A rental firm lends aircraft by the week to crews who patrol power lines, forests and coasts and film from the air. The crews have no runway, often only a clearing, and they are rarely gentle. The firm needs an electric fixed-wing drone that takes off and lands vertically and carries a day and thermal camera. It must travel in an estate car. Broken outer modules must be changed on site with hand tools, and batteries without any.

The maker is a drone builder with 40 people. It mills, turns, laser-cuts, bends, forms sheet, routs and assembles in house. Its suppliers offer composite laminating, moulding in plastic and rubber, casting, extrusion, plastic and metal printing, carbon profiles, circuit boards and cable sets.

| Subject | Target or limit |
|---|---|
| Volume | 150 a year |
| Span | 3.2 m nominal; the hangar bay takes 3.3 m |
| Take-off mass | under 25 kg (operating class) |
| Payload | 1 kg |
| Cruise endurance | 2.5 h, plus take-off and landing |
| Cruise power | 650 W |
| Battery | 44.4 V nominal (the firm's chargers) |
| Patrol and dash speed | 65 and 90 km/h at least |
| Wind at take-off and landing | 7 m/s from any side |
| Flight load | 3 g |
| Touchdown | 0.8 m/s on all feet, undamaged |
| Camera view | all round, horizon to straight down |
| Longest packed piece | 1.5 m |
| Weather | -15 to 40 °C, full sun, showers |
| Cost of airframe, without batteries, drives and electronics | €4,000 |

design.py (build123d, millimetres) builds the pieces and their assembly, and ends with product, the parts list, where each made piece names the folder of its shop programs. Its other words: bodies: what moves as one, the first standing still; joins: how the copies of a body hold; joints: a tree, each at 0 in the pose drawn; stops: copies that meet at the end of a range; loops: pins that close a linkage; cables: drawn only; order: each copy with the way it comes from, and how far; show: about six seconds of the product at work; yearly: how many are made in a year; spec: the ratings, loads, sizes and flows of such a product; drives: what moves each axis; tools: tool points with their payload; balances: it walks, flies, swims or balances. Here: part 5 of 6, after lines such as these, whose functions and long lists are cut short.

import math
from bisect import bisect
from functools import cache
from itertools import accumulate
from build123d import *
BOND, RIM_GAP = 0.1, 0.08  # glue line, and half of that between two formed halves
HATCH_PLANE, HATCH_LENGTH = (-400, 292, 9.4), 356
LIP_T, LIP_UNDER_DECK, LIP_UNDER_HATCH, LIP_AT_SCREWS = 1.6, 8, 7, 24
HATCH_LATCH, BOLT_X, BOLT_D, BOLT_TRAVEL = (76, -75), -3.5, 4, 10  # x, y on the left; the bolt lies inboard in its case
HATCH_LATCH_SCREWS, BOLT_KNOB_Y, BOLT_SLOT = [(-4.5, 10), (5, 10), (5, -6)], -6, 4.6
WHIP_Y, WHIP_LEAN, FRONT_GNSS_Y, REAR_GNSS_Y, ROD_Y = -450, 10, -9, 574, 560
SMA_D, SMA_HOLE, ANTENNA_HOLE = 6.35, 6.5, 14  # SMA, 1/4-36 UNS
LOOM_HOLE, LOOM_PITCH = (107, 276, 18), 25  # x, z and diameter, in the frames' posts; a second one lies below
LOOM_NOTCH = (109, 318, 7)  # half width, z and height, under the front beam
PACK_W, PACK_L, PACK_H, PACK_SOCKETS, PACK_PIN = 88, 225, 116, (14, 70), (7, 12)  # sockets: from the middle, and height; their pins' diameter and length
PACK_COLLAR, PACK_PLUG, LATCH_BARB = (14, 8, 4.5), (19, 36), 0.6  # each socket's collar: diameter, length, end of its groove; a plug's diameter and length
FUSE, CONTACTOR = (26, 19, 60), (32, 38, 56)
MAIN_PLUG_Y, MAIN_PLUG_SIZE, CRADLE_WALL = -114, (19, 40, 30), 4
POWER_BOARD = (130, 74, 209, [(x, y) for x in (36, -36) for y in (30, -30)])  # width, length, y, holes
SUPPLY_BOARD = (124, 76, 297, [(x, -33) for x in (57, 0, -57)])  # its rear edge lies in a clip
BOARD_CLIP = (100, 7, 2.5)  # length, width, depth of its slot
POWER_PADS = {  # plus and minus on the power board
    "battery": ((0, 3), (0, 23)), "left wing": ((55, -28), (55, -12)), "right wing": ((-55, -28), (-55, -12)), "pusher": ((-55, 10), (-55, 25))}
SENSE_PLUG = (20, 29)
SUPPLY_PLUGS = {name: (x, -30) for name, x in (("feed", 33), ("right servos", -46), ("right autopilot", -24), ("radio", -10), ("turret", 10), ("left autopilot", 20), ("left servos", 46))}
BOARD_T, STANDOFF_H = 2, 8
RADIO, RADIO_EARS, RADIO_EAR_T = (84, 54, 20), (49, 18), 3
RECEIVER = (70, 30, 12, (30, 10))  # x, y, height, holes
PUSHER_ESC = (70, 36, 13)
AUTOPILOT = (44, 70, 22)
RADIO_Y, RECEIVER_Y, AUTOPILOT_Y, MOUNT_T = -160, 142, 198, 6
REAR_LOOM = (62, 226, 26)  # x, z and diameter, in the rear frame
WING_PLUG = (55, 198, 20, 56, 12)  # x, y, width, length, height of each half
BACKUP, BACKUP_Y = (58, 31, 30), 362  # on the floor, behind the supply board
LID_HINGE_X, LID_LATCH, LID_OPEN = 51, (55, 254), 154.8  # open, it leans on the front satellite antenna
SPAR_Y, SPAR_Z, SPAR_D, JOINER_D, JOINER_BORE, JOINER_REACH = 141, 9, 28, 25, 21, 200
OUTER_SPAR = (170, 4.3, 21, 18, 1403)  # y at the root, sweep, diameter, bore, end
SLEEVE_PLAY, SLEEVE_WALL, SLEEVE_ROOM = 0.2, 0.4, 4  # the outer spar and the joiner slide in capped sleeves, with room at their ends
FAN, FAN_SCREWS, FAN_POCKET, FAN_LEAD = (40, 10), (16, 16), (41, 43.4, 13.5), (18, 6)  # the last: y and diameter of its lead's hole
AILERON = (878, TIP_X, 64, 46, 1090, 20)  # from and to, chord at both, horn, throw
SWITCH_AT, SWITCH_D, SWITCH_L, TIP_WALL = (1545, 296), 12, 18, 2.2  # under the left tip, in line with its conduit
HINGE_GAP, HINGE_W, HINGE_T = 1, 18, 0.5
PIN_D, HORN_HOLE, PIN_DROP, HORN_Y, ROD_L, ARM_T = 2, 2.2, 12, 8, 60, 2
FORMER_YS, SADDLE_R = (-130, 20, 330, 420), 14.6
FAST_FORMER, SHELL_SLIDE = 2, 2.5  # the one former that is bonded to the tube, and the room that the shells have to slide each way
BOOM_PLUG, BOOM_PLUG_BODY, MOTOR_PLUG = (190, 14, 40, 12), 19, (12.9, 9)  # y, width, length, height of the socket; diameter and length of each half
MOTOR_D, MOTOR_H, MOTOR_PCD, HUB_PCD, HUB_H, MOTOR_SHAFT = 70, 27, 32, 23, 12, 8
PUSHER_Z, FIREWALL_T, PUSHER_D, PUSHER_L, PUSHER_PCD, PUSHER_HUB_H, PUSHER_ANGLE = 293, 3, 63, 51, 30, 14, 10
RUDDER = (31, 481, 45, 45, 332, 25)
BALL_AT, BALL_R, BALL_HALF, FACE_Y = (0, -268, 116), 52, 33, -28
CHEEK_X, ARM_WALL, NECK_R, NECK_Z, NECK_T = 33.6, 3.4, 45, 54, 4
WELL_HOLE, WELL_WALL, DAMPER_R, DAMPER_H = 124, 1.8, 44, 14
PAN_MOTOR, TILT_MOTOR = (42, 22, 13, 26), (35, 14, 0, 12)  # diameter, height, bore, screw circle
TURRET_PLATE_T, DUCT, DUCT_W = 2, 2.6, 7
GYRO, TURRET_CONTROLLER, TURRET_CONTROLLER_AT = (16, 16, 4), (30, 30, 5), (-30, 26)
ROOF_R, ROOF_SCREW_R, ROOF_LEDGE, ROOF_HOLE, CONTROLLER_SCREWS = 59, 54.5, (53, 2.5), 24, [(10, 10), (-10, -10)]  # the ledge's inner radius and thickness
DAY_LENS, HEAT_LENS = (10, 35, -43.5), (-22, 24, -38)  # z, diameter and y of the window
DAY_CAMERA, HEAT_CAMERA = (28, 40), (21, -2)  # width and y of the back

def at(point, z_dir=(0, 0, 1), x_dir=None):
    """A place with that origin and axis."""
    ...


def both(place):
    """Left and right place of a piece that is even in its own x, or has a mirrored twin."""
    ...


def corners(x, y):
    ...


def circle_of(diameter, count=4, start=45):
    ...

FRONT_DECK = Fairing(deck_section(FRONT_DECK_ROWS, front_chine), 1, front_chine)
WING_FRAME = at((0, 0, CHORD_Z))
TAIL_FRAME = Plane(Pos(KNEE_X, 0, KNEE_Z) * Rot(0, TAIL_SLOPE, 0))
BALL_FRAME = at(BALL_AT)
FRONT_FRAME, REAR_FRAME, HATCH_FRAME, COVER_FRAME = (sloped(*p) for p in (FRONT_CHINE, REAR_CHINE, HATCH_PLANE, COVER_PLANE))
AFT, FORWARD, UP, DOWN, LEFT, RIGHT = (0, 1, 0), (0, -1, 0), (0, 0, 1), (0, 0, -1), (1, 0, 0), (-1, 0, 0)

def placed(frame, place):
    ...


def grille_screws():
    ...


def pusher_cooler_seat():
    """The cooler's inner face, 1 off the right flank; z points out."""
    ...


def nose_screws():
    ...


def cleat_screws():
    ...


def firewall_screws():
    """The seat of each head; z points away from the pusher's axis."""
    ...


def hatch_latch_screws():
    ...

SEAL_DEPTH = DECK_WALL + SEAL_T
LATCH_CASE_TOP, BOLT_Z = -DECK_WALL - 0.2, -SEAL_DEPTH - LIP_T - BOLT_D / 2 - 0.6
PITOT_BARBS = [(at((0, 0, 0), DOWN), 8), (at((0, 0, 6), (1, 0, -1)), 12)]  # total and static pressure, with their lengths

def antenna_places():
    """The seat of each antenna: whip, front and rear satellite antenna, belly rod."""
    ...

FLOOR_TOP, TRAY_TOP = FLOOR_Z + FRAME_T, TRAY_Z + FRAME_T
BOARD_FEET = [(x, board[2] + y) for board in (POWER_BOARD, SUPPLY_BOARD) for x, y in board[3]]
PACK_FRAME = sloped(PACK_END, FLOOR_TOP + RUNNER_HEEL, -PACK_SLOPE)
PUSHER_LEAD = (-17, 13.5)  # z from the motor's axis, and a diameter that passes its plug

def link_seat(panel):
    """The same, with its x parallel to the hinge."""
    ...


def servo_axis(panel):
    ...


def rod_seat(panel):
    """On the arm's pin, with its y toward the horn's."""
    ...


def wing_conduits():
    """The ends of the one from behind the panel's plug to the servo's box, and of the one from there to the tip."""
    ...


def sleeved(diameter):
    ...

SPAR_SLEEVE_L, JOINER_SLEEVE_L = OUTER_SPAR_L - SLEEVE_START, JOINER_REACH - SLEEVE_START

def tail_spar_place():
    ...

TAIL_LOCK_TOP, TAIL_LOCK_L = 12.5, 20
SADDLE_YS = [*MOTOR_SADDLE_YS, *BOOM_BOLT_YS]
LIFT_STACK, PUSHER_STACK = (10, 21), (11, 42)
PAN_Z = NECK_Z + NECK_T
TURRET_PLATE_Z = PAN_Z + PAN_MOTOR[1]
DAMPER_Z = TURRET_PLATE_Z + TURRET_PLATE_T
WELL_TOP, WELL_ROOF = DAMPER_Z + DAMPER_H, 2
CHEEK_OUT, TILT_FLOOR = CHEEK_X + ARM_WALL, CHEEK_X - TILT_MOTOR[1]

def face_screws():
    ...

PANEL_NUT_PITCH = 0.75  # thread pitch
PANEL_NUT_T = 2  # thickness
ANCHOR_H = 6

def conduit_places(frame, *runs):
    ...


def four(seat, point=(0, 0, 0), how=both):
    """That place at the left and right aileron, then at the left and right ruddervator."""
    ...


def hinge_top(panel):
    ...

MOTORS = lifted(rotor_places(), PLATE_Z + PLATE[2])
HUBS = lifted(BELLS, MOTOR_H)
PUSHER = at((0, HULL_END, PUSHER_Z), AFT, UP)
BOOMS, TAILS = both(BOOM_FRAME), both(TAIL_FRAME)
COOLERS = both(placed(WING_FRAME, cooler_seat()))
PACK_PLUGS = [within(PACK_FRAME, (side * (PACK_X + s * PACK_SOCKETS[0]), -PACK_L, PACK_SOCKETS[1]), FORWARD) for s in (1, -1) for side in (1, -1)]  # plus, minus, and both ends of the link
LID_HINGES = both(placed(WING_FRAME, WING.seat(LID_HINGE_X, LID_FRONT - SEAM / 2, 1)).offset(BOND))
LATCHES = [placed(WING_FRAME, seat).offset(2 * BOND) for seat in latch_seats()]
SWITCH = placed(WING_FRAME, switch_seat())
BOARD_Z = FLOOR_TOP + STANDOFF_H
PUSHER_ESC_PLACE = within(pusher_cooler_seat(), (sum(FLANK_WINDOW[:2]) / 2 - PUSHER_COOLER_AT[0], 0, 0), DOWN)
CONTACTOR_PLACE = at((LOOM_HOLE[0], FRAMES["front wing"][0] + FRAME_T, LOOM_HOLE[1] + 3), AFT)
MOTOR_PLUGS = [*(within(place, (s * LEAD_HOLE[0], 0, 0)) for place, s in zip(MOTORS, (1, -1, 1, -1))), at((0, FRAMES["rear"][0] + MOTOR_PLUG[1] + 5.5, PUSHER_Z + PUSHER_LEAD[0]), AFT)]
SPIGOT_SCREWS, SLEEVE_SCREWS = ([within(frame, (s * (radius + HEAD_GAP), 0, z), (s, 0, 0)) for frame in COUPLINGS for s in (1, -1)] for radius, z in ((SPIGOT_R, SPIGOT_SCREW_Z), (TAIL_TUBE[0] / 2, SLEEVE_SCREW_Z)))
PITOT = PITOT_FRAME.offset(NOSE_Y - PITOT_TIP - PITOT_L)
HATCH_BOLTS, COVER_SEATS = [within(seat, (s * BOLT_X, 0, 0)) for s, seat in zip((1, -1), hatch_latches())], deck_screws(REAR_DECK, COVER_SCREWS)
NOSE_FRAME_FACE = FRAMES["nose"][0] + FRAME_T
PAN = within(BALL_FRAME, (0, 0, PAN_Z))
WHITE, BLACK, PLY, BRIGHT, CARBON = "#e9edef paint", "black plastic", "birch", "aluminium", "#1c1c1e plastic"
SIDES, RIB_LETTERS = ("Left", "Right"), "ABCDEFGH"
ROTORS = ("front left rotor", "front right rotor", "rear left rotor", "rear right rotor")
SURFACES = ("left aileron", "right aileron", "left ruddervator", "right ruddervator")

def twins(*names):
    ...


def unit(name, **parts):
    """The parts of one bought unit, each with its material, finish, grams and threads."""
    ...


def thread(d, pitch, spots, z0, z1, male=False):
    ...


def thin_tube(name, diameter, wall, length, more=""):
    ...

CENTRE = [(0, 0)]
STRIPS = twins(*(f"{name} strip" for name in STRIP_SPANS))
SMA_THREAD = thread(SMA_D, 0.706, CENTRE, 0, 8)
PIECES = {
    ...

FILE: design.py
    **thin_tube("Spar sleeve", sleeved(OUTER_SPAR[2]), SLEEVE_WALL, SPAR_SLEEVE_L + SLEEVE_ROOM, ", one end capped"),
    **thin_tube("Joiner sleeve", sleeved(JOINER_D), SLEEVE_WALL, JOINER_SLEEVE_L + SLEEVE_ROOM, ", one end capped"),
    **unit("knurled thumb screw M4 x 20, head 9 x 10, with thread lock patch", Tail_lock_screw=("stainless steel", "stainless steel", 6, thread(4, 0.7, CENTRE, 0, -TAIL_LOCK_L, True))),
    **unit("carbon fibre rod 8, 60 long", Incidence_pin=("carbon fibre", CARBON, 5)),
    **{f"{side} {name} foam": {"bought": f"two-part rigid polyurethane foam resin, 32 kg/m3, a shot of {grams} g for the {side.lower()} {name}", "material": "polyurethane resin", "finish": "#e3d6a4 plastic", "grams": grams}
       for name, grams in (("centre", 79), ("wing", 126), ("tail", 27)) for side in SIDES},
    **unit("ABS strip 9 x 0.5, 1120 long", Boom_strip=("ABS", "white plastic", 5)),
    **{name: piece for side, s in zip(SIDES, (1, -1)) for name, piece in unit(f"sprung slide latch for hatches, bolt 4, {side.lower()} hand", **{
        f"{side}_hatch_latch": ("aluminium", BRIGHT, 7, thread(2.5, 0.45, [(s * x, y) for x, y in HATCH_LATCH_SCREWS], LATCH_CASE_TOP, BOLT_Z)), f"{side}_hatch_bolt": ("stainless steel", "blackened steel", 3)}).items()},
    **unit("thumb screw M3 x 6, oblong head 20 x 9, with thread lock patch", Cover_screw=("stainless steel", "white plastic", 1.5, thread(3, 0.5, CENTRE, 0, -6, True))),
    **unit("brushless outrunner motor 6212, 190 KV, 12S, 2.3 kW peak",
           Lift_motor_foot=("aluminium", BLACK, 45, thread(4, 0.7, circle_of(MOTOR_PCD), 0, 6)), Lift_motor_stator=("copper", "copper", 190), Lift_motor_bearing=("steel", "steel", 4),
           Lift_motor_bell=("aluminium", BRIGHT, 125, thread(3, 0.5, [(0, HUB_PCD / 2), (0, -HUB_PCD / 2)], MOTOR_H, LIFT_STACK[1] + 0.6))),
    **unit("brushless outrunner motor 5330, 200 KV, 12S, 2 kW peak",
           Pusher_foot=("aluminium", BLACK, 50, thread(4, 0.7, circle_of(PUSHER_PCD), 0, 6)), Pusher_stator=("copper", "copper", 300), Pusher_bearing=("steel", "steel", 4),
           Pusher_bell=("aluminium", BLACK, 200, thread(8, 1.25, CENTRE, PUSHER_L + PUSHER_HUB_H + 13, PUSHER_L + PUSHER_HUB_H - 2, True))),
    **unit("folding propeller 22 x 7.4, clockwise", Clockwise_hub=("aluminium", BLACK, 26), Clockwise_blade=("carbon fibre", "#68666a plastic", 30)),
    **unit("folding propeller 22 x 7.4, anticlockwise", Anticlockwise_hub=("aluminium", BLACK, 26), Anticlockwise_blade=("carbon fibre", "#68666a plastic", 30)),
    **unit("carbon pusher propeller 18 x 12", Pusher_propeller=("carbon fibre", "#4a4646 plastic", 62)),
    **unit("digital wing servo 30 x 10 x 35, metal gears, 7.4 V, 1 N m, 2.2 A at stall, with latching plug", Servo=("aluminium", "#b3261e paint", 25), Servo_plug=("PA6", BLACK, 0.5), Servo_arm=("aluminium", BLACK, 3)),
    **unit("pushrod M2.5 with two clevises, 60 between pins", Pushrod=("stainless steel", "blackened steel", 4)),
    **unit("gimbal motor 3510 with hollow shaft and magnetic encoder, 12 V, 0.15 N m",
           Pan_stator=("aluminium", BLACK, 55, thread(2.5, 0.45, circle_of(PAN_MOTOR[3]), PAN_MOTOR[1], PAN_MOTOR[1] - 5.5)), Pan_rotor=("aluminium", BLACK, 35, thread(2.5, 0.45, circle_of(PAN_MOTOR[3]), 0, 4))),
    **unit("gimbal motor 2804 with magnetic encoder, 12 V, 0.07 N m",
           Tilt_stator=("aluminium", BLACK, 26, thread(2.5, 0.45, circle_of(2 * TILT_MOTOR[3]), TILT_MOTOR[1], TILT_MOTOR[1] - 5.5)), Tilt_rotor=("aluminium", BLACK, 16, thread(2.5, 0.45, circle_of(TILT_MOTOR[3]), 0, 4))),
    **unit("grommet bush for a 6 hole, 4 inside, 11 long", Axle_grommet=("rubber EPDM", "black rubber", 0.3)),
    **unit("slit grommet bush for a 24 hole, 9 inside, 2 long", Roof_grommet=("rubber EPDM", "black rubber", 1.5)),
    **unit("slit grommet sleeve for a 13.5 hole, 10 inside, 4 long", Firewall_grommet=("silicone", "black silicone", 0.3)),
    **unit("grommet bush for a 9 hole, 7 inside, 2.5 long", Boom_grommet=("rubber EPDM", "black rubber", 0.1)),
    **unit("capsule slip ring 12.4, 18 ways, 2 A, two pairs rated for video", Slip_ring=("ABS", BLACK, 9), Slip_ring_rotor=("ABS", BLACK, 2)),
    **unit("inertial sensor module for gimbals, 12 V 0.1 W, serial", Camera_gyro=("ABS", BLACK, 2)),
    **unit("silicone damper 12 x 14, two tapped holes M3", Turret_damper=("silicone", "#2d5fa8 rubber", 3, thread(3, 0.5, CENTRE, 0, 6) + thread(3, 0.5, CENTRE, DAMPER_H, DAMPER_H - 6))),
    **unit("gimbal controller and tracker, 12 V 6 W", Turret_controller=("aluminium", BLACK, 18, thread(3, 0.5, CONTROLLER_SCREWS, 0, 4))),
    **unit("zoom camera module 10 x, 12 V 3 W", Day_camera=("aluminium", BLACK, 110)),
    **unit("thermal camera core 640 x 512, 12 V 1 W", Thermal_camera=("aluminium", BLACK, 35)),
    **unit("coated glass window 35 x 2", Day_window=("glass", "#15171c plastic", 5)),
    **unit("germanium window 24 x 2", Thermal_window=("glass", "#24222c plastic", 5)),
    **unit("solid-state Li-ion battery 6S, 22.2 V 52 Ah, 300 A peak, with protection board, thermistor and handle", Battery_pack=("lithium cells", "#30343a plastic", 4500)),
    **unit("self-adhesive foam sealing tape 4 x 1.5, 1050 long", Hatch_seal=("foam", "black foam", 1)), **unit("self-adhesive foam sealing tape 4 x 1.5, 560 long", Cover_seal=("foam", "black foam", 0.5)),
    **unit("self-adhesive foam sealing tape 4 x 1.5, 650 long", Lid_seal=("foam", "black foam", 0.6)), **unit("self-adhesive foam sealing tape 4 x 1.5, 320 long", Deck_seal=("foam", "black foam", 0.3)),
    **unit("sealing washer 6 x 3.1 x 0.5", Sealing_washer=("rubber EPDM", "black rubber", 0.02)), **unit("rubber washer 6 x 4.1 x 1", Latch_washer=("rubber EPDM", "black rubber", 0.02)),
    **unit("low-head shoulder screw 4 x 4, M3, with thread lock patch", Latch_screw=("stainless steel", "stainless steel", 0.9, thread(3, 0.5, CENTRE, 0, -4, True))),
    **unit("battery strap, webbing 25 with hook and loop", Battery_strap=("fabric", "black fabric", 18)), **unit("belt, webbing 25 with hook and loop", Battery_belt=("fabric", "black fabric", 10)),
    **unit("anti-spark connector pair, 2 poles, 300 A", Battery_plug=("PA6", "#d9a400 plastic", 32), Battery_socket=("PA6", "#d9a400 plastic", 32)),
    **unit("latching single-pole plug 7, with fuse 300 A 58 V", Main_fuse=("PA6", BLACK, 45)), **unit("latching single-pole plug 7, 300 A peak, keyed to its socket", Pack_plug=("PA6", "#d8661c plastic", 14)),
    **unit("solid-state contactor 60 V 300 A, with precharge, run and stop inputs, Hall current sensor and an unswitched tap fused at 10 A", Contactor=("aluminium", BLACK, 95)),
    **unit("bond-on anchor nut M4, self-locking, flange 15", Anchor_nut=("stainless steel", "stainless steel", 2, thread(4, 0.7, CENTRE, 0, ANCHOR_H))),
    **unit("lithium polymer battery 4S, 14.8 V 0.65 Ah, 20 A peak, with protection and balancing board", Backup_battery=("lithium cells", "#30343a plastic", 75)),
    **unit("pitot-static probe 5 x 86 with two hose barbs", Pitot_probe=("aluminium", BRIGHT, 4)),
    **unit("keyed connector pair, 2 poles 120 A and 12 signal poles", Wing_socket=("PA6", BLACK, 16), Wing_plug=("PA6", BLACK, 16)),
    **unit("blind-mate socket, floating by 1, 6 poles 60 A and 3 signal poles", Boom_socket=("PA6", BLACK, 12)), **unit("blind-mate plug, 6 poles 60 A and 3 signal poles", Boom_plug=("PA6", BLACK, 15)),
    **unit("round keyed connector pair, 3 poles 60 A", Motor_plug=("PA6", "#d9a400 plastic", 3), Motor_socket=("PA6", "#d9a400 plastic", 3)),
    **unit("blind-mate connector pair, floating by 1, 6 poles 5 A", Panel_socket=("PA6", "#3f8f4a plastic", 2), Panel_plug=("PA6", "#3f8f4a plastic", 2)),
    **unit("concentric connector pair that mates at any turn, 4 poles 5 A", Tail_lead_socket=("PA6", BLACK, 4), Tail_lead_plug=("PA6", BLACK, 5)),
    **unit("speed controller 12S, 60 A, potted, with plug-in leads and a switched fan outlet", Lift_controller=("aluminium", BLACK, 55)),
    **unit("fan 40 x 40 x 10, 12 V 2 W, 7 l/s, IP68, with tapped corners", Cooler_fan=("PBT-GF30", BLACK, 16, thread(3, 0.5, corners(*FAN_SCREWS), 0, FAN[1]))),
    **unit("grommet bush for a 6 hole, 4 inside, 2 long", Fan_grommet=("rubber EPDM", "black rubber", 0.1)),
    **unit("speed controller 12S, 80 A, with plug-in leads", Pusher_controller=("aluminium", BLACK, 70)),
    **unit("video and data radio, 12 V 10 W", Radio=("aluminium", BRIGHT, 130)),
    **unit("dual-antenna RTK satellite receiver, 5 V 1 W", Satellite_receiver=("aluminium", BLACK, 40, thread(3, 0.5, corners(*RECEIVER[3]), 0, 7))),
    **unit("autopilot with three inertial units, two supply inputs and sockets on top, 5 V 4 W", Autopilot=("aluminium", "#d8661c paint", 90)),
    **unit("airspeed sensor, 5 V", Airspeed_sensor=("ABS", BLACK, 8)), **unit("compass module, 5 V", Compass=("ABS", BLACK, 8)),
    **unit("latching changeover push switch M12, flat and sealed, with ring light 7.4 V", Arming_switch=("stainless steel", "stainless steel", 8, thread(SWITCH_D, 0.75, CENTRE, 0, -10, True))),
    **unit("thin panel nut M12x0.75, hexagon 14, 2 thick, brass", Switch_nut=("brass", "nickel", 1.07, thread(SWITCH_D, PANEL_NUT_PITCH, CENTRE, 0, PANEL_NUT_T))),
    **unit("hexagon standoff M3 x 8, female-female, 5.5 across flats, brass", Standoff=("brass", "brass", 1.41, thread(3, 0.5, CENTRE, 0, 4) + thread(3, 0.5, CENTRE, STANDOFF_H, 4))),
    **unit("SMA bulkhead socket", SMA_socket=("brass", "gold", 3, thread(SMA_D, 0.706, CENTRE, 7, -2.5, True))),
    **unit("whip antenna, SMA", Whip_antenna=("TPU", BLACK, 20, SMA_THREAD)), **unit("rod antenna, SMA", Rod_antenna=("TPU", BLACK, 14, SMA_THREAD)),
    **unit("helical satellite antenna 28 x 58, SMA", Satellite_antenna=("ABS", BLACK, 20, SMA_THREAD)),
    **unit("position light, red LED, 7.4 V", Red_light=("PC", "#b3151b plastic", 2)), **unit("position light, green LED, 7.4 V", Green_light=("PC", "#1c9a48 plastic", 2)),
    **unit("butt hinge 18 x 26, stainless, holed for bonding", Lid_hinge_fixed_leaf=("stainless steel", "stainless steel", 2), Lid_hinge_moving_leaf=("stainless steel", "stainless steel", 2)),
}


def one(*names, k=1):
    return [f"{name}-{k}" for name in names]


def some(name, count, k=1):
    """The k-th set of so many copies."""
    return [f"{name}-{n}" for n in range(count * (k - 1) + 1, count * k + 1)]


def hub_of(k):
    """Hub and blades of the k-th lift rotor."""
    hand, n = ("Clockwise", 1 + (k == 4)) if k in (1, 4) else ("Anticlockwise", k - 1)
    return [f"{hand} hub-{n}", *some(f"{hand} blade", 2, n)]


def flap_of(k):
    return f"{SURFACES[k - 1].capitalize()}-1"


def strip_of(k):
    return f"{'Aileron' if k < 3 else 'Ruddervator'} hinge-{2 - k % 2}"


BODIES = {
    "airframe": ["Hull-1"],
    **{name: [f"Lift motor bell-{k}", *hub_of(k), *some("Hub screw", 2, k)] for k, name in enumerate(ROTORS, 1)},
    "pusher": one("Pusher bell", "Pusher propeller", "Propeller washer", "Propeller nut"),
    **{name: [flap_of(k), f"Horn-{k}"] for k, name in enumerate(SURFACES, 1)},
    **{f"{name} servo": [f"Servo arm-{k}"] for k, name in enumerate(SURFACES, 1)},
    **{f"{name} rod": [f"Pushrod-{k}", *some("Clevis pin", 2, k)] for k, name in enumerate(SURFACES, 1)},
    "yoke": [*one("Pan rotor", "Yoke", "Tilt stator", "Tilt axle", "Axle grommet", "Tilt bearing inner ring", "Slip ring rotor"), *some("Cheek cap", 2), *some("Yoke screw", 4), *some("Tilt stator screw", 4)],
    "ball": [*one("Tilt rotor", "Ball body", "Ball face", "Tilt bearing outer ring", "Day camera", "Camera gyro", "Trim weight", "Thermal camera", "Day window", "Thermal window"), *some("Tilt rotor screw", 4), *some("Face screw", 4)],
    "lid": ["Lid-1", *some("Lid hinge moving leaf", 2)], "left lid latch": ["Lid latch-1"], "right lid latch": ["Lid latch-2"],
    **{f"{side.lower()} hatch bolt": [f"{side} hatch bolt-1"] for side in SIDES}}


def xyz(vector):
    return [round(v, 4) for v in Vector(vector)]


def hinge(name, parent, body, point, axis, limits=None, **more):
    return {"name": name, "type": "hinge", "on": parent, "moves": body, "at": xyz(point), "axis": xyz(axis), **({"range": limits} if limits else {}), **more}


def surface_joints():
    """Each surface turns in its strip; the servo's arm and the rod close a four-bar linkage with it."""
    joints, loops = [], []
    for k, (name, top, servo, rod) in enumerate(zip(SURFACES, four(hinge_top, (0, 0, BOND / 2 + HINGE_T / 2)), four(servo_axis), four(rod_seat)), 1):
        throw = (AILERON if k < 3 else RUDDER)[5]
        joints += [hinge(name, "airframe", name, top.origin, top.x_dir, [-throw, throw], flexes=strip_of(k)),
                   hinge(f"{name} servo", "airframe", f"{name} servo", servo.origin, top.x_dir),
                   hinge(f"{name} rod", f"{name} servo", f"{name} rod", rod.origin, top.x_dir)]
        loops.append({"between": [f"{name} rod", name], "at": xyz(rod.from_local_coords((0, ROD_L, 0))), "axis": xyz(top.x_dir)})
    return joints, loops


SURFACE_JOINTS, LOOPS = surface_joints()
JOINTS = [
    *(hinge(name, "airframe", name, place.origin, place.z_dir * (-1 if k in (1, 4) else 1)) for k, (name, place) in enumerate(zip(ROTORS, MOTORS), 1)),
    hinge("pusher", "airframe", "pusher", PUSHER.origin, AFT), *SURFACE_JOINTS,
    hinge("camera pan", "airframe", "yoke", PAN.origin, UP), hinge("camera tilt", "yoke", "ball", BALL_AT, LEFT, [-30, 110]),
    *(hinge(f"{side} lid latch", "airframe", f"{side} lid latch", seat.origin, seat.z_dir, holds_by=one("Latch washer", "Lid latch", k=k)) for k, (side, seat) in enumerate(zip(("left", "right"), LATCHES), 1)),
    *({"name": f"{side.lower()} hatch bolt", "type": "slide", "on": "airframe", "moves": f"{side.lower()} hatch bolt", "at": xyz(seat.origin), "axis": xyz(-seat.y_dir), "range": [0, BOLT_TRAVEL],
       "holds_by": one(f"{side} hatch latch", f"{side} hatch bolt")} for side, seat in zip(SIDES, HATCH_BOLTS)),
    hinge("lid", "airframe", "lid", LID_HINGES[0].offset(1.6).origin, LEFT, [0, LID_OPEN], after={"left lid latch": 90, "right lid latch": 90}, holds_by="hand")]
DRIVES = [
    *({"joint": name, "by": one("Lift motor stator", "Lift motor bell", k=k), "rated": 1.8, "peak": 3, "speed": 40800} for k, name in enumerate(ROTORS, 1)),
    {"joint": "pusher", "by": one("Pusher stator", "Pusher bell"), "rated": 1.5, "peak": 2.5, "speed": 45000},
    *({"joint": name, "by": one("Servo", "Servo arm", k=k), "rated": 0.5 if k < 3 else 0.4, "peak": 1.4 if k < 3 else 1.05, "speed": 280 if k < 3 else 370} for k, name in enumerate(SURFACES, 1)),
    {"joint": "camera pan", "by": one("Pan stator", "Pan rotor"), "rated": 0.1, "peak": 0.15, "speed": 90},
    {"joint": "camera tilt", "by": one("Tilt stator", "Tilt rotor"), "rated": 0.05, "peak": 0.07, "speed": 90}]


def joined(how, first, *others):
    return [[other, first, how] for group in others for other in ([group] if isinstance(group, str) else group)]


def bonded(first, *others):
    return joined("glue", first, *others)


POD_FRAMES = one("Nose frame", "Bay frame", "Leg frame", "Front wing frame", "Rear wing frame", "Rear frame")


def saddles_of(k):
    return some("Motor saddle", 4, k) + one("Front wing saddle", "Rear wing saddle", k=k)


def side_joins(k):
    side, ribs = SIDES[k - 1], one(*(f"Wing rib {letter}" for letter in RIB_LETTERS), k=k)
    centre_ribs, tail_ribs = one("Centre rib A", "Centre rib B", "Centre rib C", "Centre end rib", "Boom rib", k=k), some("Tail end rib", 2, k) + some("Tail rib", 3, k)
    wing, tail, boom = ([f"{name} {skin}-{n}" for skin in skins] for name, skins, n in ((f"{side} wing", ("top skin", "bottom skin"), 1), (f"{side} tail", ("top skin", "bottom skin"), 1), ("Boom", ("top shell", "bottom shell"), k)))
    socket, top, formers = f"{side} tail socket-1", f"{side} tail top-1", some("Boom former", len(FORMER_YS), k)
    return [
        *bonded("Centre spar-1", centre_ribs), *(j for skin in one("Centre top skin", "Centre bottom skin") for j in bonded(skin, centre_ribs, one("Centre web", "Lock block", k=k))),
        *bonded("Centre box-1", some("Wing bush", 2, k)), *bonded(f"Boom rib-{k}", some("Wing bush", 2, k + 2), f"Boom socket-{k}"), *joined("press", f"Lock block-{k}", f"Lock insert-{k}"),
        *bonded(f"{side} centre foam-1", one("Centre top skin", "Centre bottom skin", "Centre spar")), *bonded(f"{side} wing foam-1", wing, f"Spar sleeve-{k}"), *bonded(f"{side} tail foam-1", tail, f"Tail spar-{k}"),
        *bonded(f"Lock block-{k}", one("Centre end rib", "Panel socket", k=k)), *joined("press", "Centre box-1", f"Latch insert-{k}"),
        *bonded(f"Cooler frame-{k}", "Centre bottom skin-1", centre_ribs[:2]), *bonded(f"Cooler-{k}", some("Lift controller", 2, k), f"Fan grommet-{k}"),
        *(j for wall in ("Centre box-1", centre_ribs[0]) for j in bonded(wall, some("Supply conduit", 2, k), f"Signal conduit-{k}")),
        *(j for wall in centre_ribs[1:3] for j in bonded(wall, some("Phase conduit", 2, k), f"Signal conduit-{k}")),
        *bonded(f"Root conduit-{k}", ribs[1:5]), *bonded(f"Tip conduit-{k}", ribs[5:]), *bonded(f"Wing servo box-{k}", wing[1], one("Root conduit", "Tip conduit", k=k)),
        *bonded(f"Tail conduit-{k}", tail_ribs[1], tail_ribs[4]), *bonded(f"Tail servo box-{k}", tail, f"Tail conduit-{k}"),
        *bonded("Centre top skin-1", f"Lid hinge fixed leaf-{k}"), *bonded("Lid-1", f"Lid hinge moving leaf-{k}"), *bonded(f"Socket shelf-{k}", "Hull-1", one("Tray rail", "Wing socket", k=k)),
        *bonded(f"Spar sleeve-{k}", ribs[2:]), *bonded(f"Joiner sleeve-{k}", ribs[1:3]), *(j for rib in ribs[:2] for j in bonded(rib, one("Outer spar", "Wing joiner", "Lock pin", "Incidence pin", k=k))), *bonded(ribs[0], f"Panel plug-{k}"),
        *(j for skin in wing for j in bonded(skin, ribs, f"Wing web-{k}", f"{side} wing tip-1")), *bonded(*wing), *bonded(f"{side} wing tip-1", f"{('Red', 'Green')[k - 1]} light-1"),
        *bonded(f"Tail spar-{k}", tail_ribs, socket, top), *(j for skin in tail for j in bonded(skin, tail_ribs, f"Tail web-{k}", socket, top)), *bonded(*tail),
        *(j for n, skins in ((k, wing), (k + 2, tail)) for j in bonded(skins[1], f"Servo frame-{n}") + bonded(strip_of(n), skins[0], flap_of(n)) + bonded(flap_of(n), f"Horn-{n}") + joined("press", f"Pushrod-{n}", some("Clevis pin", 2, n))),
        *bonded(f"Tail tube-{k}", socket, f"Tail sleeve-{k}"), *bonded(f"Tail sleeve-{k}", f"Tail lead plug-{k}"), *bonded(f"Boom spigot-{k}", f"Tail lead socket-{k}"),
        *bonded(f"Boom tube-{k}", formers[FAST_FORMER], f"Boom grommet-{k}", saddles_of(k), one("Boom spigot", "Plug seat", k=k)), *bonded(f"Plug seat-{k}", f"Boom plug-{k}"),
        *(j for saddle, pin in zip(saddles_of(k), some("Saddle pin", len(SADDLE_YS), k)) for j in bonded(saddle, pin)), *(j for n in (k, k + 2) for j in bonded(f"Motor plate-{n}", f"Motor plug-{n}")),
        *(j for shell in boom for j in bonded(shell, formers, some("Boom strip", 2, k))), *bonded(*boom), *bonded(boom[0], f"{side} pylon-1")]


# Screws in metal threads are set with medium thread lock; those that pass ABS or are undone in the field carry a dry nylon patch (DIN 267-28) and no liquid
JOINS = [
    *bonded("Hull-1", POD_FRAMES, some("Leg bar", 2), some("Keel", 4), some("Grille boss", 4), one(*STRIPS, "Plug cradle", "Firewall ring", "Front deck", "Rear deck", "Nose cap", "Turret well", "Inlet grille", "Cooler seat", "Rod foot")),
    *bonded("Floor-1", POD_FRAMES[1:], some("Floor cleat", 4), some("Leg bar", 2), some("Keel", 4), some("Anchor nut", 4), some("Battery runner", 4), one("Battery stop", "Board clip", "Backup battery")),
    *bonded("Leg frame-1", one("Leg bar", "Plug cradle")), *bonded("Rear frame-1", "Leg bar-2"), *(j for k in (1, 2) for j in bonded(f"Leg bar-{k}", some("Keel", 2, k))),
    *bonded("Plug cradle-1", "Battery socket-1"), *bonded("Battery stop-1", "Battery cushion-1"), *(j for rail in some("Tray rail", 2) for j in bonded(rail, POD_FRAMES[3:5])),
    *bonded("Avionics tray-1", "Autopilot damper-1", "Battery cushion-2"), *bonded("Autopilot damper-1", "Autopilot-1"), *bonded("Nose frame-1", "Airspeed sensor-1", "Compass-1"),
    *bonded("Front wing frame-1", "Front wing beam-1", "Contactor-1"), *bonded("Pusher cooler-1", "Pusher controller-1"), *bonded("Rear wing frame-1", "Rear wing beam-1"),
    *bonded("Front deck-1", one("Hatch lip", "Whip foot", "Front antenna foot", "Nose cap", *STRIPS[:4])), *bonded("Rear deck-1", one("Cover lip", "Deck lip", "Rear antenna foot", "Firewall ring", *STRIPS[4:])),
    *bonded("Nose hatch-1", "Hatch tongue-1"), *bonded("Hatch lip-1", "Hatch seal-1"), *bonded("Cover lip-1", "Cover seal-1"), *bonded("Deck lip-1", "Deck seal-1"),
    *joined("press", "Right tail top-1", "Lock insert-3"), *joined("press", "Cover lip-1", some("Cover insert", 4)),
    *bonded("Pitot bush-1", "Nose cap-1", "Pitot probe-1"), *(j for k, foot in enumerate(one("Whip foot", "Front antenna foot", "Rear antenna foot", "Rod foot"), 1) for j in bonded(foot, f"SMA socket-{k}")),
    *joined("tie", "Battery strap-1", some("Battery pack", 2), "Floor-1"), *joined("sew", "Leg frame-1", "Battery belt-1"),
    *joined("snap", "Battery pack-1", "Pack plug-1", "Pack plug-3"), *joined("snap", "Battery pack-2", "Pack plug-2", "Main fuse-1"),
    *bonded("Turret plate-1", "Slip ring-1"), *bonded("Pan rotor-1", "Slip ring rotor-1"), *bonded("Yoke-1", some("Cheek cap", 2), "Tilt axle-1"),
    *bonded("Ball body-1", "Tilt bearing outer ring-1"), *bonded("Tilt axle-1", one("Axle grommet", "Tilt bearing inner ring")), *bonded("Rear frame-1", "Motor socket-5"),
    *bonded("Firewall-1", "Firewall grommet-1"), *bonded("Well roof-1", "Roof grommet-1"),
    *bonded("Ball face-1", one("Day camera", "Thermal camera", "Day window", "Thermal window")), *bonded("Day camera-1", "Trim weight-1", "Camera gyro-1"),
    *bonded("Centre box-1", one("Centre spar", "Centre top skin", "Centre bottom skin", "Lid seal")), *bonded("Centre spar-1", "Spar liner-1"), *bonded("Centre top skin-1", "Centre bottom skin-1"),
    *bonded("Left tail top-1", "Tail joiner-1", "Tail dowel-1"), *side_joins(1), *side_joins(2)]


def put(names, way=None, travel=40, **more):
    return {"put": [names] if isinstance(names, str) else list(names), **({"from": xyz(way), "travel": travel} if way is not None else {}), **more}


def each(names, places, travel=30, way=1):
    """Copies that each come in along their own axis."""
    return [put(name, place.z_dir * way, travel) for name, place in zip(names, places)]


def group(name, *order):
    return {"group": name, "steps": list(order)}


def built(name, way, travel, *order, **more):
    """A group that is built aside, and then put in."""
    return [group(name, *order), put(f"@{name}", way, travel, **more)]


def poured(*names):
    return [put(name, in_place="poured") for name in one(*names)]


def turret_order():
    lens = lambda name, way: put(f"{name}-1", way, 70)
    ball = [put("Ball body-1"), put(one("Tilt rotor", "Tilt stator"), LEFT), put(some("Tilt rotor screw", 4), RIGHT, 70), put(one("Tilt bearing outer ring", "Tilt bearing inner ring"), RIGHT),
            *built("ball face", FORWARD, 90, put("Ball face-1"), lens("Day camera", AFT), lens("Thermal camera", AFT), put("Trim weight-1", DOWN), put("Camera gyro-1", UP), lens("Day window", FORWARD), lens("Thermal window", FORWARD)),
            *each(some("Face screw", 4), face_screws())]
    return [put("Turret plate-1"), put(some("Turret damper", 4), UP), put(some("Damper screw", 4), DOWN), put(one("Pan stator", "Pan rotor"), DOWN), put(some("Pan stator screw", 4), UP),
            put(one("Slip ring", "Slip ring rotor"), UP), put("Yoke-1", DOWN), put(some("Yoke screw", 4), DOWN), *built("ball", DOWN, 110, *ball), put(some("Tilt stator screw", 4), LEFT), put("Tilt axle-1", RIGHT), put("Axle grommet-1", RIGHT),
            put("Cheek cap-1", LEFT), put("Cheek cap-2", RIGHT)]


def motor_parts(name, k=1):
    return one(f"{name} foot", f"{name} stator", f"{name} bell", k=k) + some(f"{name} bearing", 2, k)


HATCH_PARTS = one("Nose hatch", "Hatch tongue", *twins("hatch latch", "hatch bolt")) + some("Hatch screw", 6)


def hatch_order():
    """The hatch is hooked into its deck, and the latches are fitted there, with their bolts under the lip."""
    hook = FRONT_DECK.spot(HATCH_PLANE[0] + 2, 0).offset(-SEAL_DEPTH - LIP_T)
    return [group("hatch", put("Nose hatch-1"), put("Hatch tongue-1", DOWN)), put("@hatch", path=[xyz(hook.y_dir * 9), (0, 0, 60)], turn={"at": xyz(hook.origin), "axis": list(LEFT), "angle": 2}),
            *(put(one(f"{side} hatch latch", f"{side} hatch bolt"), -seat.z_dir) for side, seat in zip(SIDES, HATCH_BOLTS)), *each(some("Hatch screw", 6), hatch_latch_screws())]


# Frames, ribs and webs are laid up on jigs that hold each at its station until the glue has cured.
def pod_order():
    feet, front, rear, flank = antenna_places(), FRONT_FRAME.z_dir, REAR_FRAME.z_dir, pusher_cooler_seat().z_dir
    foot = lambda name, k: built(name, feet[k - 1].z_dir, 50, put(f"{name.capitalize()}-1"), put(f"SMA socket-{k}", -feet[k - 1].z_dir, 50))
    floor = [put("Floor-1"), put(some("Standoff", len(BOARD_FEET)), UP), put(some("Standoff screw", len(BOARD_FEET)), DOWN), put("Board clip-1", UP),
             put("Power board-1", UP), put("Supply board-1", path=[(0, -BOARD_CLIP[2] - 1, 0), (0, 0, 40)]), put(some("Board screw", len(BOARD_FEET)), UP),
             put(some("Anchor nut", 4), DOWN), put("Radio-1", UP), put(some("Radio screw", 4), UP), put("Battery stop-1", UP), put(some("Battery runner", 4), UP), put("Battery cushion-1", FORWARD), put("Backup battery-1", UP)]
    roof = [put("Well roof-1"), put("Turret controller-1", UP), put(some("Turret controller screw", 2), DOWN), put("Roof grommet-1", UP)]
    tray = [put("Avionics tray-1"), put("Satellite receiver-1", UP), put(some("Receiver screw", 4), DOWN), put("Battery cushion-2", DOWN), put("Autopilot damper-1", UP), put("Autopilot-1", UP)]
    return [
        put("Hull-1"), *each(some("Grille boss", 4), grille_screws(), 20, -1),
        put(some("Leg bar", 2), UP, 200), put(some("Keel", 4), UP, 200), put(some("Leg bow", 2), DOWN), put(some("Leg screw", 8), DOWN),
        *built("nose frame", UP, 120, put("Nose frame-1"), put(one("Airspeed sensor", "Compass"), AFT)), put(POD_FRAMES[1:5], UP, 200),
        *built("cradle", UP, 80, put("Plug cradle-1"), put(one("Battery socket", "Battery plug"), FORWARD)),
        *built("floor", UP, 200, *floor), put(some("Floor cleat", 4), UP, 170),
        put("Rear frame-1", UP, 200), put(one("Motor plug", "Motor socket", k=5), AFT), put("Contactor-1", UP, 90),
        *built("well", UP, 150, put("Turret well-1"), *built("well roof", UP, 20, *roof), put(some("Roof screw", 4), UP)), *each(some("Flank screw", 12), nose_screws() + cleat_screws()),
        *built("turret", DOWN, 60, *turret_order()), put(some("Damper screw", 4, 2), UP),
        put("Firewall ring-1", UP, 80),
        put("Inlet grille-1", LEFT), *each(some("Grille screw", 4), grille_screws()), *foot("rod foot", 4), put("Cooler seat-1", flank),
        *built("pusher cooler", flank, 40, put("Pusher cooler-1"), put("Pusher controller-1", -flank)), put(some("Controller screw", 4), flank),
        put(some("Tray rail", 2), UP, 60), put(some("Socket shelf", 2), UP, 60), *(put(one("Wing socket", "Wing plug", k=k), UP) for k in (1, 2)), *built("tray", UP, 60, *tray), put(some("Tray screw", 4), UP),
        put("Front wing beam-1", UP), put(some("Beam screw", 2), FORWARD), put("Rear wing beam-1", UP), put(some("Beam screw", 2, 2), AFT), put(one(*STRIPS), UP),
        *built("front deck", front, 60, put("Front deck-1"), put("Hatch lip-1", -front, 90), put("Hatch seal-1", front), *hatch_order(), *foot("whip foot", 1), *foot("front antenna foot", 2)),
        *built("rear deck", rear, 60, put("Rear deck-1"), put("Cover lip-1", -rear, 60), put("Cover seal-1", rear), put("Deck lip-1", DOWN), put("Deck seal-1", UP),
               *each(some("Cover insert", 4), COVER_SEATS), *foot("rear antenna foot", 3)),
        *built("pusher drive", AFT, 40, put("Firewall-1"), put(motor_parts("Pusher"), AFT), put(some("Pusher screw", 4), FORWARD), put("Firewall grommet-1", FORWARD)),
        *each(some("Firewall screw", 3), firewall_screws()),
        *built("nose", FORWARD, 40, put("Nose cap-1"), put("Pitot bush-1", FORWARD), put("Pitot probe-1", AFT, 90)),
        *each(["Whip antenna-1", *some("Satellite antenna", 2), "Rod antenna-1"], feet)]


def centre_wing_order():
    frame = [put("Centre spar-1"), put("Spar liner-1", LEFT, 970), put("Centre box-1", LEFT, 740)]
    for k, out in ((1, LEFT), (2, RIGHT)):
        frame += [put(f"Centre rib {letter}-{k}", out, 330) for letter in "ABC"]
        frame += [*(put(names, out, 400) for names in (some("Supply conduit", 2, k), some("Phase conduit", 2, k), f"Signal conduit-{k}")), put(f"Boom rib-{k}", out, 60)]
        frame += built(f"end rib {k}", out, 40, put(f"Centre end rib-{k}"), put(f"Lock block-{k}", -Vector(out)))
    order = [put("Centre bottom skin-1"), put(some("Cooler frame", 2), UP), *built("centre frame", UP, 60, *frame), put(some("Centre web", 2), UP), put("Centre top skin-1", UP, 60),
             *poured(*twins("centre foam")), put(some("Wing bush", 8), UP, 60), put(some("Lock insert", 2), UP), *each(some("Latch insert", 2), LATCHES), put("Lid seal-1", UP)]
    for k, (seat, out) in enumerate(zip(COOLERS, (LEFT, RIGHT)), 1):
        order += built(f"cooler {k}", -seat.z_dir, 40, put(f"Cooler-{k}"), put(some("Lift controller", 2, k), seat.z_dir), put(f"Fan grommet-{k}", seat.z_dir))
        order += built(f"fan {k}", -seat.z_dir, 30, put(f"Cooler cover-{k}"), put(f"Cooler fan-{k}", seat.z_dir), put(some("Fan screw", 4, k), -seat.z_dir))
        order += [put(some("Cooler screw", 4, k), -seat.z_dir), put(f"Boom socket-{k}", DOWN), put(f"Panel socket-{k}", out)]
    return order


def linkage_order(k):
    """Servo, cover, control surface, hinge strip and rod."""
    seat, top = four(link_seat)[k - 1], four(hinge_top)[k - 1]
    down, below = -seat.z_dir, DOWN if k < 3 else -TAILS[k - 3].z_dir
    return [put(one("Servo", "Servo arm", "Servo plug", k=k), down), put(some("Servo screw", 2, k), down), put(f"Servo cover-{k}", down), put(some("Servo cover screw", 4, k), down),
            put(strip_of(k), top.z_dir), *built(SURFACES[k - 1], below, 40, put(flap_of(k)), put(f"Horn-{k}", down)), put(f"Pushrod-{k}", down), put(some("Clevis pin", 2, k), seat.x_dir, 12)]


def panel_order(k):
    """The leads are drawn through the conduits after the pour, and soldered to the panel's plug outside; it goes in last, and their slack folds between the first two ribs."""
    side, s = SIDES[k - 1], 3 - 2 * k
    out, along = Vector(s, 0, 0), Vector(s, math.tan(math.radians(OUTER_SPAR[1])), 0).normalized()
    root, tip = (place.z_dir for place in conduit_places(WING_FRAME, *wing_conduits())[2 * k - 2:2 * k])
    ribs = lambda letters: [put(f"Wing rib {letter}-{k}", along, 850) for letter in letters]
    frame = [put(f"Outer spar-{k}"), *ribs(RIB_LETTERS[:2]), put(f"Spar sleeve-{k}", along, 850), *ribs(RIB_LETTERS[2]), put(f"Joiner sleeve-{k}", out, 180), *ribs(RIB_LETTERS[3:5]),
             put(f"Root conduit-{k}", root, 450), put(f"Wing servo box-{k}", root), *ribs(RIB_LETTERS[5:]), put(f"Tip conduit-{k}", tip, 320),
             put(f"Wing joiner-{k}", -out, 220), put(one("Lock pin", "Incidence pin", k=k), -out, 60)]
    outer_end = [put("Right wing tip-1", out)] if k > 1 else built("switch tip", out, 40, put("Left wing tip-1"), put("Arming switch-1", SWITCH.z_dir), put("Switch nut-1", path=[xyz(SWITCH.z_dir * -16), (-60, 0, 0)]))
    return [put(f"{side} wing bottom skin-1"), put(f"Servo frame-{k}", UP), *built(f"wing frame {k}", UP, 50, *frame), put(f"Wing web-{k}", UP), put(f"{side} wing top skin-1", UP, 50),
            *poured(f"{side} wing foam"), *outer_end, put(f"{('Red', 'Green')[k - 1]} light-1", DOWN), *linkage_order(k), put(f"Panel plug-{k}", -out)]


def boom_order(k):
    saddles, formers = saddles_of(k), some("Boom former", len(FORMER_YS), k)
    spine = [put(f"Boom tube-{k}"), *(put(name, AFT, 1160) for name in saddles[:2] + formers[:2] + saddles[4:] + formers[2:] + saddles[2:4]), put(some("Saddle pin", len(SADDLE_YS), k), RIGHT, 10),
             put(one("Boom grommet", "Plug seat", k=k), UP), put(f"Boom plug-{k}", UP), *built(f"spigot {k}", AFT, 60, put(f"Boom spigot-{k}"), put(f"Tail lead socket-{k}", AFT, 60)),
             *each(some("Spigot screw", 2, k), SPIGOT_SCREWS)]
    order = [put(f"Boom bottom shell-{k}"), put(some("Boom strip", 2, k), UP), *built(f"boom spine {k}", UP, 50, *spine), put(f"Boom top shell-{k}", UP, 50), put(f"{SIDES[k - 1]} pylon-1", UP)]
    for n in (k, k + 2):
        up = MOTORS[n - 1].z_dir
        motor = [put(f"Motor plate-{n}"), put(one("Motor plug", "Motor socket", k=n), up), put(motor_parts("Lift motor", n), up), put(some("Motor screw", 4, n), -up)]
        order += [*built(f"lift motor {n}", up, 30, *motor), put(some("Plate screw", 4, n), up, 50)]
    return order


def tail_half_order(k):
    side, up = SIDES[k - 1], TAILS[k - 1].z_dir
    along, ends = both(placed(TAIL_FRAME, tail_spar_place()))[k - 1].z_dir, some("Tail end rib", 2, k)
    frame = [put(f"Tail spar-{k}"), *(put(name, along, 520) for name in [ends[0], *some("Tail rib", 3, k), ends[1]]), put(f"Tail conduit-{k}", along, 150), put(f"Tail servo box-{k}", path=[xyz(along * -4), xyz(up * 40)])]
    tube = [put(f"Tail tube-{k}"), put(f"Tail sleeve-{k}", FORWARD, 50), put(f"Tail lead plug-{k}", FORWARD), *built(f"collar {k}", AFT, 280, put(f"Tail collar-{k}"), put(f"Collar ring-{k}", FORWARD, 20)),
            *each(some("Sleeve screw", 2, k), SLEEVE_SCREWS)]
    return [put(f"{side} tail bottom skin-1"), put(f"Servo frame-{k + 2}", up), *built(f"tail frame {k}", up, 40, *frame), put(f"Tail web-{k}", up), put(f"{side} tail top skin-1", up),
            *poured(f"{side} tail foam"), put(f"{side} tail top-1", -along), put(f"{side} tail socket-1", along), *built(f"tail tube {k}", FORWARD, 100, *tube), *linkage_order(k + 2)]


def battery_order():
    """With its bolts drawn, the hatch is lifted off. Each pack is lowered through the opening and pushed aft down its runners; it is changed without a tool."""
    way_out, hatch_off = [xyz(PACK_FRAME.y_dir * -(PACK_L + 9)), (0, 0, 190)], dict.fromkeys(HATCH_PARTS, (0, 0, 400))
    return [*(put(pack, path=way_out, aside=hatch_off) for pack in some("Battery pack", 2)), *(put(name, in_place="tied") for name in one("Battery strap", "Battery belt")),
            *(put(plug, path=[xyz(PACK_FRAME.y_dir * -40), (0, 0, 130)], aside=hatch_off) for plug in [*some("Pack plug", 3), "Main fuse-1"])]

def order():
    tail = [*built("left tail", None, 0, *tail_half_order(1), put(one("Tail joiner", "Tail dowel"), RIGHT, 70)), *built("right tail", RIGHT, 70, *tail_half_order(2), put("Lock insert-3", UP)), put("Tail lock screw-1", UP)]
    sequence = [*pod_order(), *built("centre wing", UP, 80, *centre_wing_order()), put(some("Wing screw", 4), UP, 60)]
    for k, out in ((1, LEFT), (2, RIGHT)):
        sequence += [*built(f"boom {k}", DOWN, 60, *boom_order(k)), put(some("Boom screw", 2, k), UP, 60), *built(f"outer panel {k}", out, 220, *panel_order(k)), put(f"Panel lock screw-{k}", UP)]
    sequence += built("tail", AFT, 60, *tail)
    sequence += [step for k, hub in enumerate(HUBS, 1) for step in (put(hub_of(k), hub.z_dir), put(some("Hub screw", 2, k), hub.z_dir))]
    return [*sequence, put("Pusher propeller-1", AFT), put("Propeller washer-1", AFT), put("Propeller nut-1", AFT),
            put("Lid-1", UP), *(put(one("Lid hinge fixed leaf", "Lid hinge moving leaf", k=k), UP) for k in (1, 2)), *each(some("Lid latch", 2), LATCHES), *each(some("Latch washer", 2), LATCHES), *each(some("Latch screw", 2), LATCHES),
            put("Rear cover-1", REAR_FRAME.z_dir), *each(some("Sealing washer", 4), COVER_SEATS), *each(some("Cover screw", 4), COVER_SEATS),
            *battery_order()]


# ---------------------------------------------------------------- harness
RED, DARK, GREY, BLUE, COAX = "#c0281e silicone", "black silicone", "#8a8d90 plastic", "#2456a8 plastic", "#b98a55 plastic"
AWG6, AWG8, AWG12, AWG30 = 8, 6.5, 4.5, 0.7  # outside diameters
PHASES, VIOLET = ("#d9a400 silicone", "#2456a8 silicone", "#2f7d46 silicone"), "#7a4fa3 plastic"
MOTOR_CORES = (*PHASES, RED, DARK, GREY, BLUE)  # three phases; the encoder's plus, minus, clock and data
CAMERA_CORES = (RED, DARK, COAX, COAX, GREY, BLUE, VIOLET, VIOLET)  # plus, minus, day and thermal video, the cameras' serial pair, the gyro's
BOARD_TOP = BOARD_Z + BOARD_T


def lead(d, finish, *points, body="airframe", end=None, widest=6):
    """A cable in straight runs through those corners, each bent as widely as the runs allow, up to so many diameters; a slight bend is 3 long."""
    points = [Vector(p) for p in points]
    runs = [b - a for a, b in zip(points, points[1:])]
    ways = [run.normalized() for run in runs]
    shares = [0, *(math.tan(math.radians(u.get_angle(v)) / 2) for u, v in zip(ways, ways[1:])), 0]
    through = [(points[0], ways[0])]
    for k in range(1, len(runs)):
        radius = min(max(widest * d, 1.5 / shares[k]), *((runs[n].length - 0.2) / (shares[n] + shares[n + 1]) for n in (k - 1, k)))
        u, v, corner = ways[k - 1], ways[k], points[k]
        middle = corner + (v - u).normalized() * radius * (math.hypot(1, shares[k]) - 1)
        through += [(corner - u * radius * shares[k], u), (middle, (u + v).normalized()), (corner + v * radius * shares[k], v)]
    through.append((points[-1], ways[-1]))
    through = [through[0], *(b for a, b in zip(through, through[1:-1]) if min((b[0] - a[0]).length, (b[0] - points[-1]).length) > 1), through[-1]]
    return {"d": d, "finish": finish, "through": [[end if end and p == points[-1] else body, xyz(p), xyz(way)] for p, way in through]}


def ribbon(cores, width, side, *points, widest=6, finishes=(RED, DARK, GREY), **more):
    """Plus, minus and signal cores that lie side by side, in that width."""
    d = width / cores
    shifts = [Vector(side).normalized() * d * (k - (cores - 1) / 2) for k in range(cores)]
    return [lead(round(d, 1), finish, *(Vector(p) + shift for p in points), widest=widest * cores, **more) for finish, shift in zip(finishes, shifts)]


def bundle(d, finishes, *points, **more):
    """Cores that lie round one line; from seven on, one of them lies in the middle."""
    count = len(finishes) - (len(finishes) > 6)
    spots = circle_of(1.01 * d / math.sin(math.pi / count), count) + [(0, 0)]
    cores, side = [[] for _ in finishes], Vector(1, 2, 3)
    for body, point, way in lead(d, DARK, *points, **more)["through"]:
        frame = at(point, way, side)
        side = frame.x_dir
        for core, spot in zip(cores, spots):
            core.append([body, xyz(frame.from_local_coords(spot)), way])
    return [{"d": d, "finish": finish, "through": core} for finish, core in zip(finishes, cores)]


def rising(board, spot, z):
    """From a pad or plug straight up to z."""
    return [(spot[0], board[2] + spot[1], level) for level in (BOARD_TOP, z)]


def into(place, depth, run):
    """Along a place's axis from behind, ending that far short of it."""
    return [place.offset(-depth - run).origin, place.offset(-depth).origin]


def on_contactor(x, z, y):
    return CONTACTOR_PLACE.origin + Vector(x, y, z)


def on_controller(y, z):
    """On the inner face of the pusher's controller."""
    return Vector(PUSHER_ESC_PLACE.offset(PUSHER_ESC[2]).origin.X, y, z)


def power_leads():
    """The link between the packs is a loose loop, so that each may shift without straining a contact."""
    x, z, _ = LOOM_HOLE
    front, rear = (MAIN_PLUG_Y + s * MAIN_PLUG_SIZE[2] for s in (-1, 1))
    inlet, underside = CONTACTOR_PLACE.origin.Y, -CONTACTOR[1] / 2
    leads = [lead(AWG6, RED, *(PACK_PLUGS[k].offset(z).origin for k, z in ((2, PACK_PLUG[1]), (2, FUSE[2] + 30), (3, FUSE[2] + 30), (3, FUSE[2]))))]
    for k, (finish, s) in enumerate(((RED, 1), (DARK, -1))):
        level, socket = z + (AWG6 / 2 + 0.1) * s, PACK_PLUGS[k].offset(PACK_PLUG[1]).origin
        battery, pusher = (rising(POWER_BOARD, POWER_PADS[name][k], height) for name, height in (("battery", level), ("pusher", 262)))
        leads += [lead(AWG6, finish, socket, (socket.X, front - 27, level), (x, front - 27, level), (x, front, level)), lead(AWG6, finish, (x, rear, level), (x, inlet, level)),
                  lead(AWG6, finish, (x, inlet + CONTACTOR[2], level), (x, battery[0][1], level), *battery[::-1]), lead(AWG12, finish, *pusher, on_controller(*pusher[1][1:]))]
    plug, z = MOTOR_PLUGS[4], PUSHER_Z + PUSHER_LEAD[0]
    return [*leads, *bundle(AWG12, PHASES, on_controller(240, 272), (-80, 240, 272), (-80, 296, z), (0, 346, z), plug.offset(1 - 2 * MOTOR_PLUG[1]).origin),
            *bundle(AWG12, PHASES, plug.origin, (0, 440, z), (0, 500, z - 25), (0, 580, z), (0, PUSHER.origin.Y + PUSHER_STACK[0] + 1, z)),
            *(core for plug in MOTOR_PLUGS[:4] for core in bundle(AWG12, PHASES, plug.origin, plug.offset(LIFT_STACK[0] + 1).origin)),
            lead(4, RED, on_contactor(0, underside, 46), on_contactor(0, underside - 24, 46), (82, 240, 236), (SUPPLY_PLUGS["feed"][0], 244, 236), *rising(SUPPLY_BOARD, SUPPLY_PLUGS["feed"], 236)[::-1]),
            lead(3, GREY, (WING_PLUG[0], 189, TRAY_TOP), (WING_PLUG[0], 189, 294), (97, 189, 294), on_contactor(-10, 15, CONTACTOR[2])),
            lead(3, RED, (20, BACKUP_Y - BACKUP[1] / 2, 211), *rising(SUPPLY_BOARD, (20, 24), 211)[::-1])]


def from_autopilot(lane, y, z):
    """Up out of a socket in its top, and down beside it in a loop that leaves its damper free."""
    top, x = TRAY_TOP + MOUNT_T + AUTOPILOT[2], math.copysign(6, lane)
    return [(x, y, top), (x, y, top + 13), (lane, y, top + 13), (lane, y, z)]


def pod_leads():
    """All run beside the packs' way out, or under it."""
    x, upper, _ = LOOM_HOLE
    lower, z, aerial = upper - LOOM_PITCH, TRAY_TOP + 4, TRAY_TOP + RECEIVER[2] / 2
    whip, front_gnss, rear_gnss, rod = antenna_places()
    notch, turret_z, sensors = LOOM_NOTCH[1], BALL_AT[2] + WELL_TOP + WELL_ROOF + 3, NOSE_FRAME_FACE + 5
    to_radio = lambda y: [(-96, RADIO_Y + y, 201), (-RADIO[0] / 2, RADIO_Y + y, 201)]

    def forward(k, end):
        """From the autopilot along the tray, under the front beam, and through the frames' posts."""
        lane, y, level = -96.5 - 4 * k, 166 + 5 * k, z + 5 + 3.5 * k
        return [*from_autopilot(-27 - 4 * k, y, level), (-58 - 9 * k, 160 - 9 * k, level), (lane, 132, notch), (lane, 90, notch), (4 - x - 4 * k, 0, upper), (4 - x - 4 * k, end, upper)]

    def along_floor(name, k, end):
        level, y = lower + 5 * k - 2.5, SUPPLY_BOARD[2] + 6 * k
        return [*rising(SUPPLY_BOARD, SUPPLY_PLUGS[name], level), (SUPPLY_PLUGS[name][0], y, level), (-x + 3, y, level), (-x + 3, end, level)]

    return [
        *(lead(3, RED, *from_autopilot(s * 28, 228, z), *rising(SUPPLY_BOARD, SUPPLY_PLUGS[f"{side.lower()} autopilot"], z)[::-1]) for s, side in zip((1, -1), SIDES)),
        lead(3, GREY, *from_autopilot(33, 218, z), (33, 262, z), (33, 262, 246), (20, 254, 226), *rising(POWER_BOARD, SENSE_PLUG, 226)[::-1]),
        lead(3, GREY, *from_autopilot(38, 208, z), (38, 252, z), (38, 252, 290), (116, 236, 294), on_contactor(9, 15, CONTACTOR[2])),
        lead(2.5, GREY, *from_autopilot(-33, 218, z), (-33, 252, z), (-33, 252, 288), (-86, 196, 288), (-86, 196, 270), on_controller(196, 270)),
        lead(3, GREY, *from_autopilot(29, 170, aerial + 4), (54, 162, aerial), (54, 150, aerial), (RECEIVER[0] / 2, 150, aerial)),
        lead(3, GREY, *forward(0, -105), (-96, RADIO_Y + 2, 240), *to_radio(2)),
        lead(3, GREY, *forward(1, -210), (-98, -239, turret_z), (-45, -239, turret_z)),
        lead(3.5, BLUE, (-45, -232, turret_z), (-72, -232, turret_z), (-72, -204, 201), (-72, RADIO_Y - 18, 201), (-RADIO[0] / 2, RADIO_Y - 18, 201)),
        *ribbon(3, 3, UP, *forward(2, -210), (-98, -290, 270), (-84, -320, 250), (-22, -335, 224), (-22, NOSE_FRAME_FACE + 8, 224)),
        *(lead(1.5, finish, (-10, sensors, level), (8, sensors, level)) for finish, level in ((RED, 226), (GREY, 222), (DARK, 218))),
        lead(3.5, RED, *along_floor("radio", 0, -85), (-96, RADIO_Y + 10, 226), *to_radio(10)),
        lead(3.5, RED, *along_floor("turret", 1, -210), (-94, -247, turret_z), (-45, -247, turret_z)),
        *(lead(4, "#d9d2b8 silicone", *(placed(PITOT, barb).offset(length + run).origin for run in (0, 14)), (lane, -390, 247), (lane, sensors, 247), (lane, sensors, 232))
          for (barb, length), lane in zip(PITOT_BARBS, (16, 28))),
        lead(2.5, COAX, (RECEIVER[0] / 2, 138, aerial), (101, 138, notch), (101, 20, notch), (101, FRONT_GNSS_Y, 345), (70, FRONT_GNSS_Y, front_gnss.origin.Z - 19), *into(front_gnss, 9, 10)),
        lead(2.5, COAX, (-RECEIVER[0] / 2, 142, aerial), (-54, 142, aerial), (-54, 156, 317), (-41, 168, 316.5), (-41, 400, 316.5), *into(rear_gnss, 9, 24)),
        lead(2.5, COAX, (RADIO[0] / 2, RADIO_Y - 10, 201), (76, RADIO_Y - 10, 201), (76, -215, 201), (76, -255, 219), (76, -304, 222), (62, -322, 242), (0, -362, 270), *into(whip, 9, 30)),
        lead(2.5, COAX, *to_radio(-8)[::-1], (-x - 4, RADIO_Y - 8, 232), (-x - 4, -90, lower), (-x - 4, 310, lower), (-REAR_LOOM[0], 365, REAR_LOOM[1]), (-REAR_LOOM[0], 405, REAR_LOOM[1]), *into(rod, 9, 30))]


def turret_leads():
    ball = lambda *points: [BALL_FRAME.from_local_coords(p) for p in points]
    slant = lambda r, z: (-r * math.sqrt(0.5), -r * math.sqrt(0.5), z)
    top, lane, z, side = WELL_TOP + WELL_ROOF + 3, CHEEK_OUT - DUCT / 2, PAN_Z - DUCT / 2, TURRET_CONTROLLER_AT[0] + TURRET_CONTROLLER[0] / 2
    arm = lambda s, end: ball((s * 1.3, 0, DAMPER_Z - 19), (s * 1.3, 0, z), (s * lane, 0, z), (s * lane, 0, 26), (s * 45.5, 0, 12), (s * 45.5, 0, 0), (s * end, 0, 0))
    camera, gyro = DAY_CAMERA[0] / 2, DAY_LENS[0] + (DAY_CAMERA[0] + GYRO[2]) / 2
    return [*bundle(AWG30, MOTOR_CORES, *ball((side, 30, top), (2, 30, top), (2, 0, top), (2, 0, DAMPER_Z + 2))),
            *bundle(AWG30, CAMERA_CORES, *ball((side, 25, top), (-2, 25, top), (-2, 0, top), (-2, 0, DAMPER_Z + 2))),
            *bundle(AWG30, MOTOR_CORES, *ball((side, 15, top), (-9, 15, top), (-9, -2.6, top), (0, -2.6, top), (0, -2.6, DAMPER_Z + 8), slant(36, DAMPER_Z + 8), slant(36, TURRET_PLATE_Z - 3), slant(PAN_MOTOR[0] / 2, TURRET_PLATE_Z - 3))),
            *bundle(AWG30, MOTOR_CORES, *arm(1, CHEEK_X), body="yoke", widest=5), *bundle(AWG30, CAMERA_CORES, *arm(-1, camera), body="yoke", end="ball", widest=5),
            *bundle(AWG30, (RED, DARK, COAX, GREY, BLUE), *ball((0, 12, DAY_LENS[0] - camera), (0, 12, HEAT_LENS[0]), (0, HEAT_CAMERA[1], HEAT_LENS[0])), body="ball"),
            *bundle(AWG30, (RED, DARK, VIOLET, VIOLET), *ball((-camera, 0, gyro - 10), (-camera - 6, 0, gyro - 10), (-camera - 6, 0, gyro), (-GYRO[0] / 2, 0, gyro)), body="ball")]
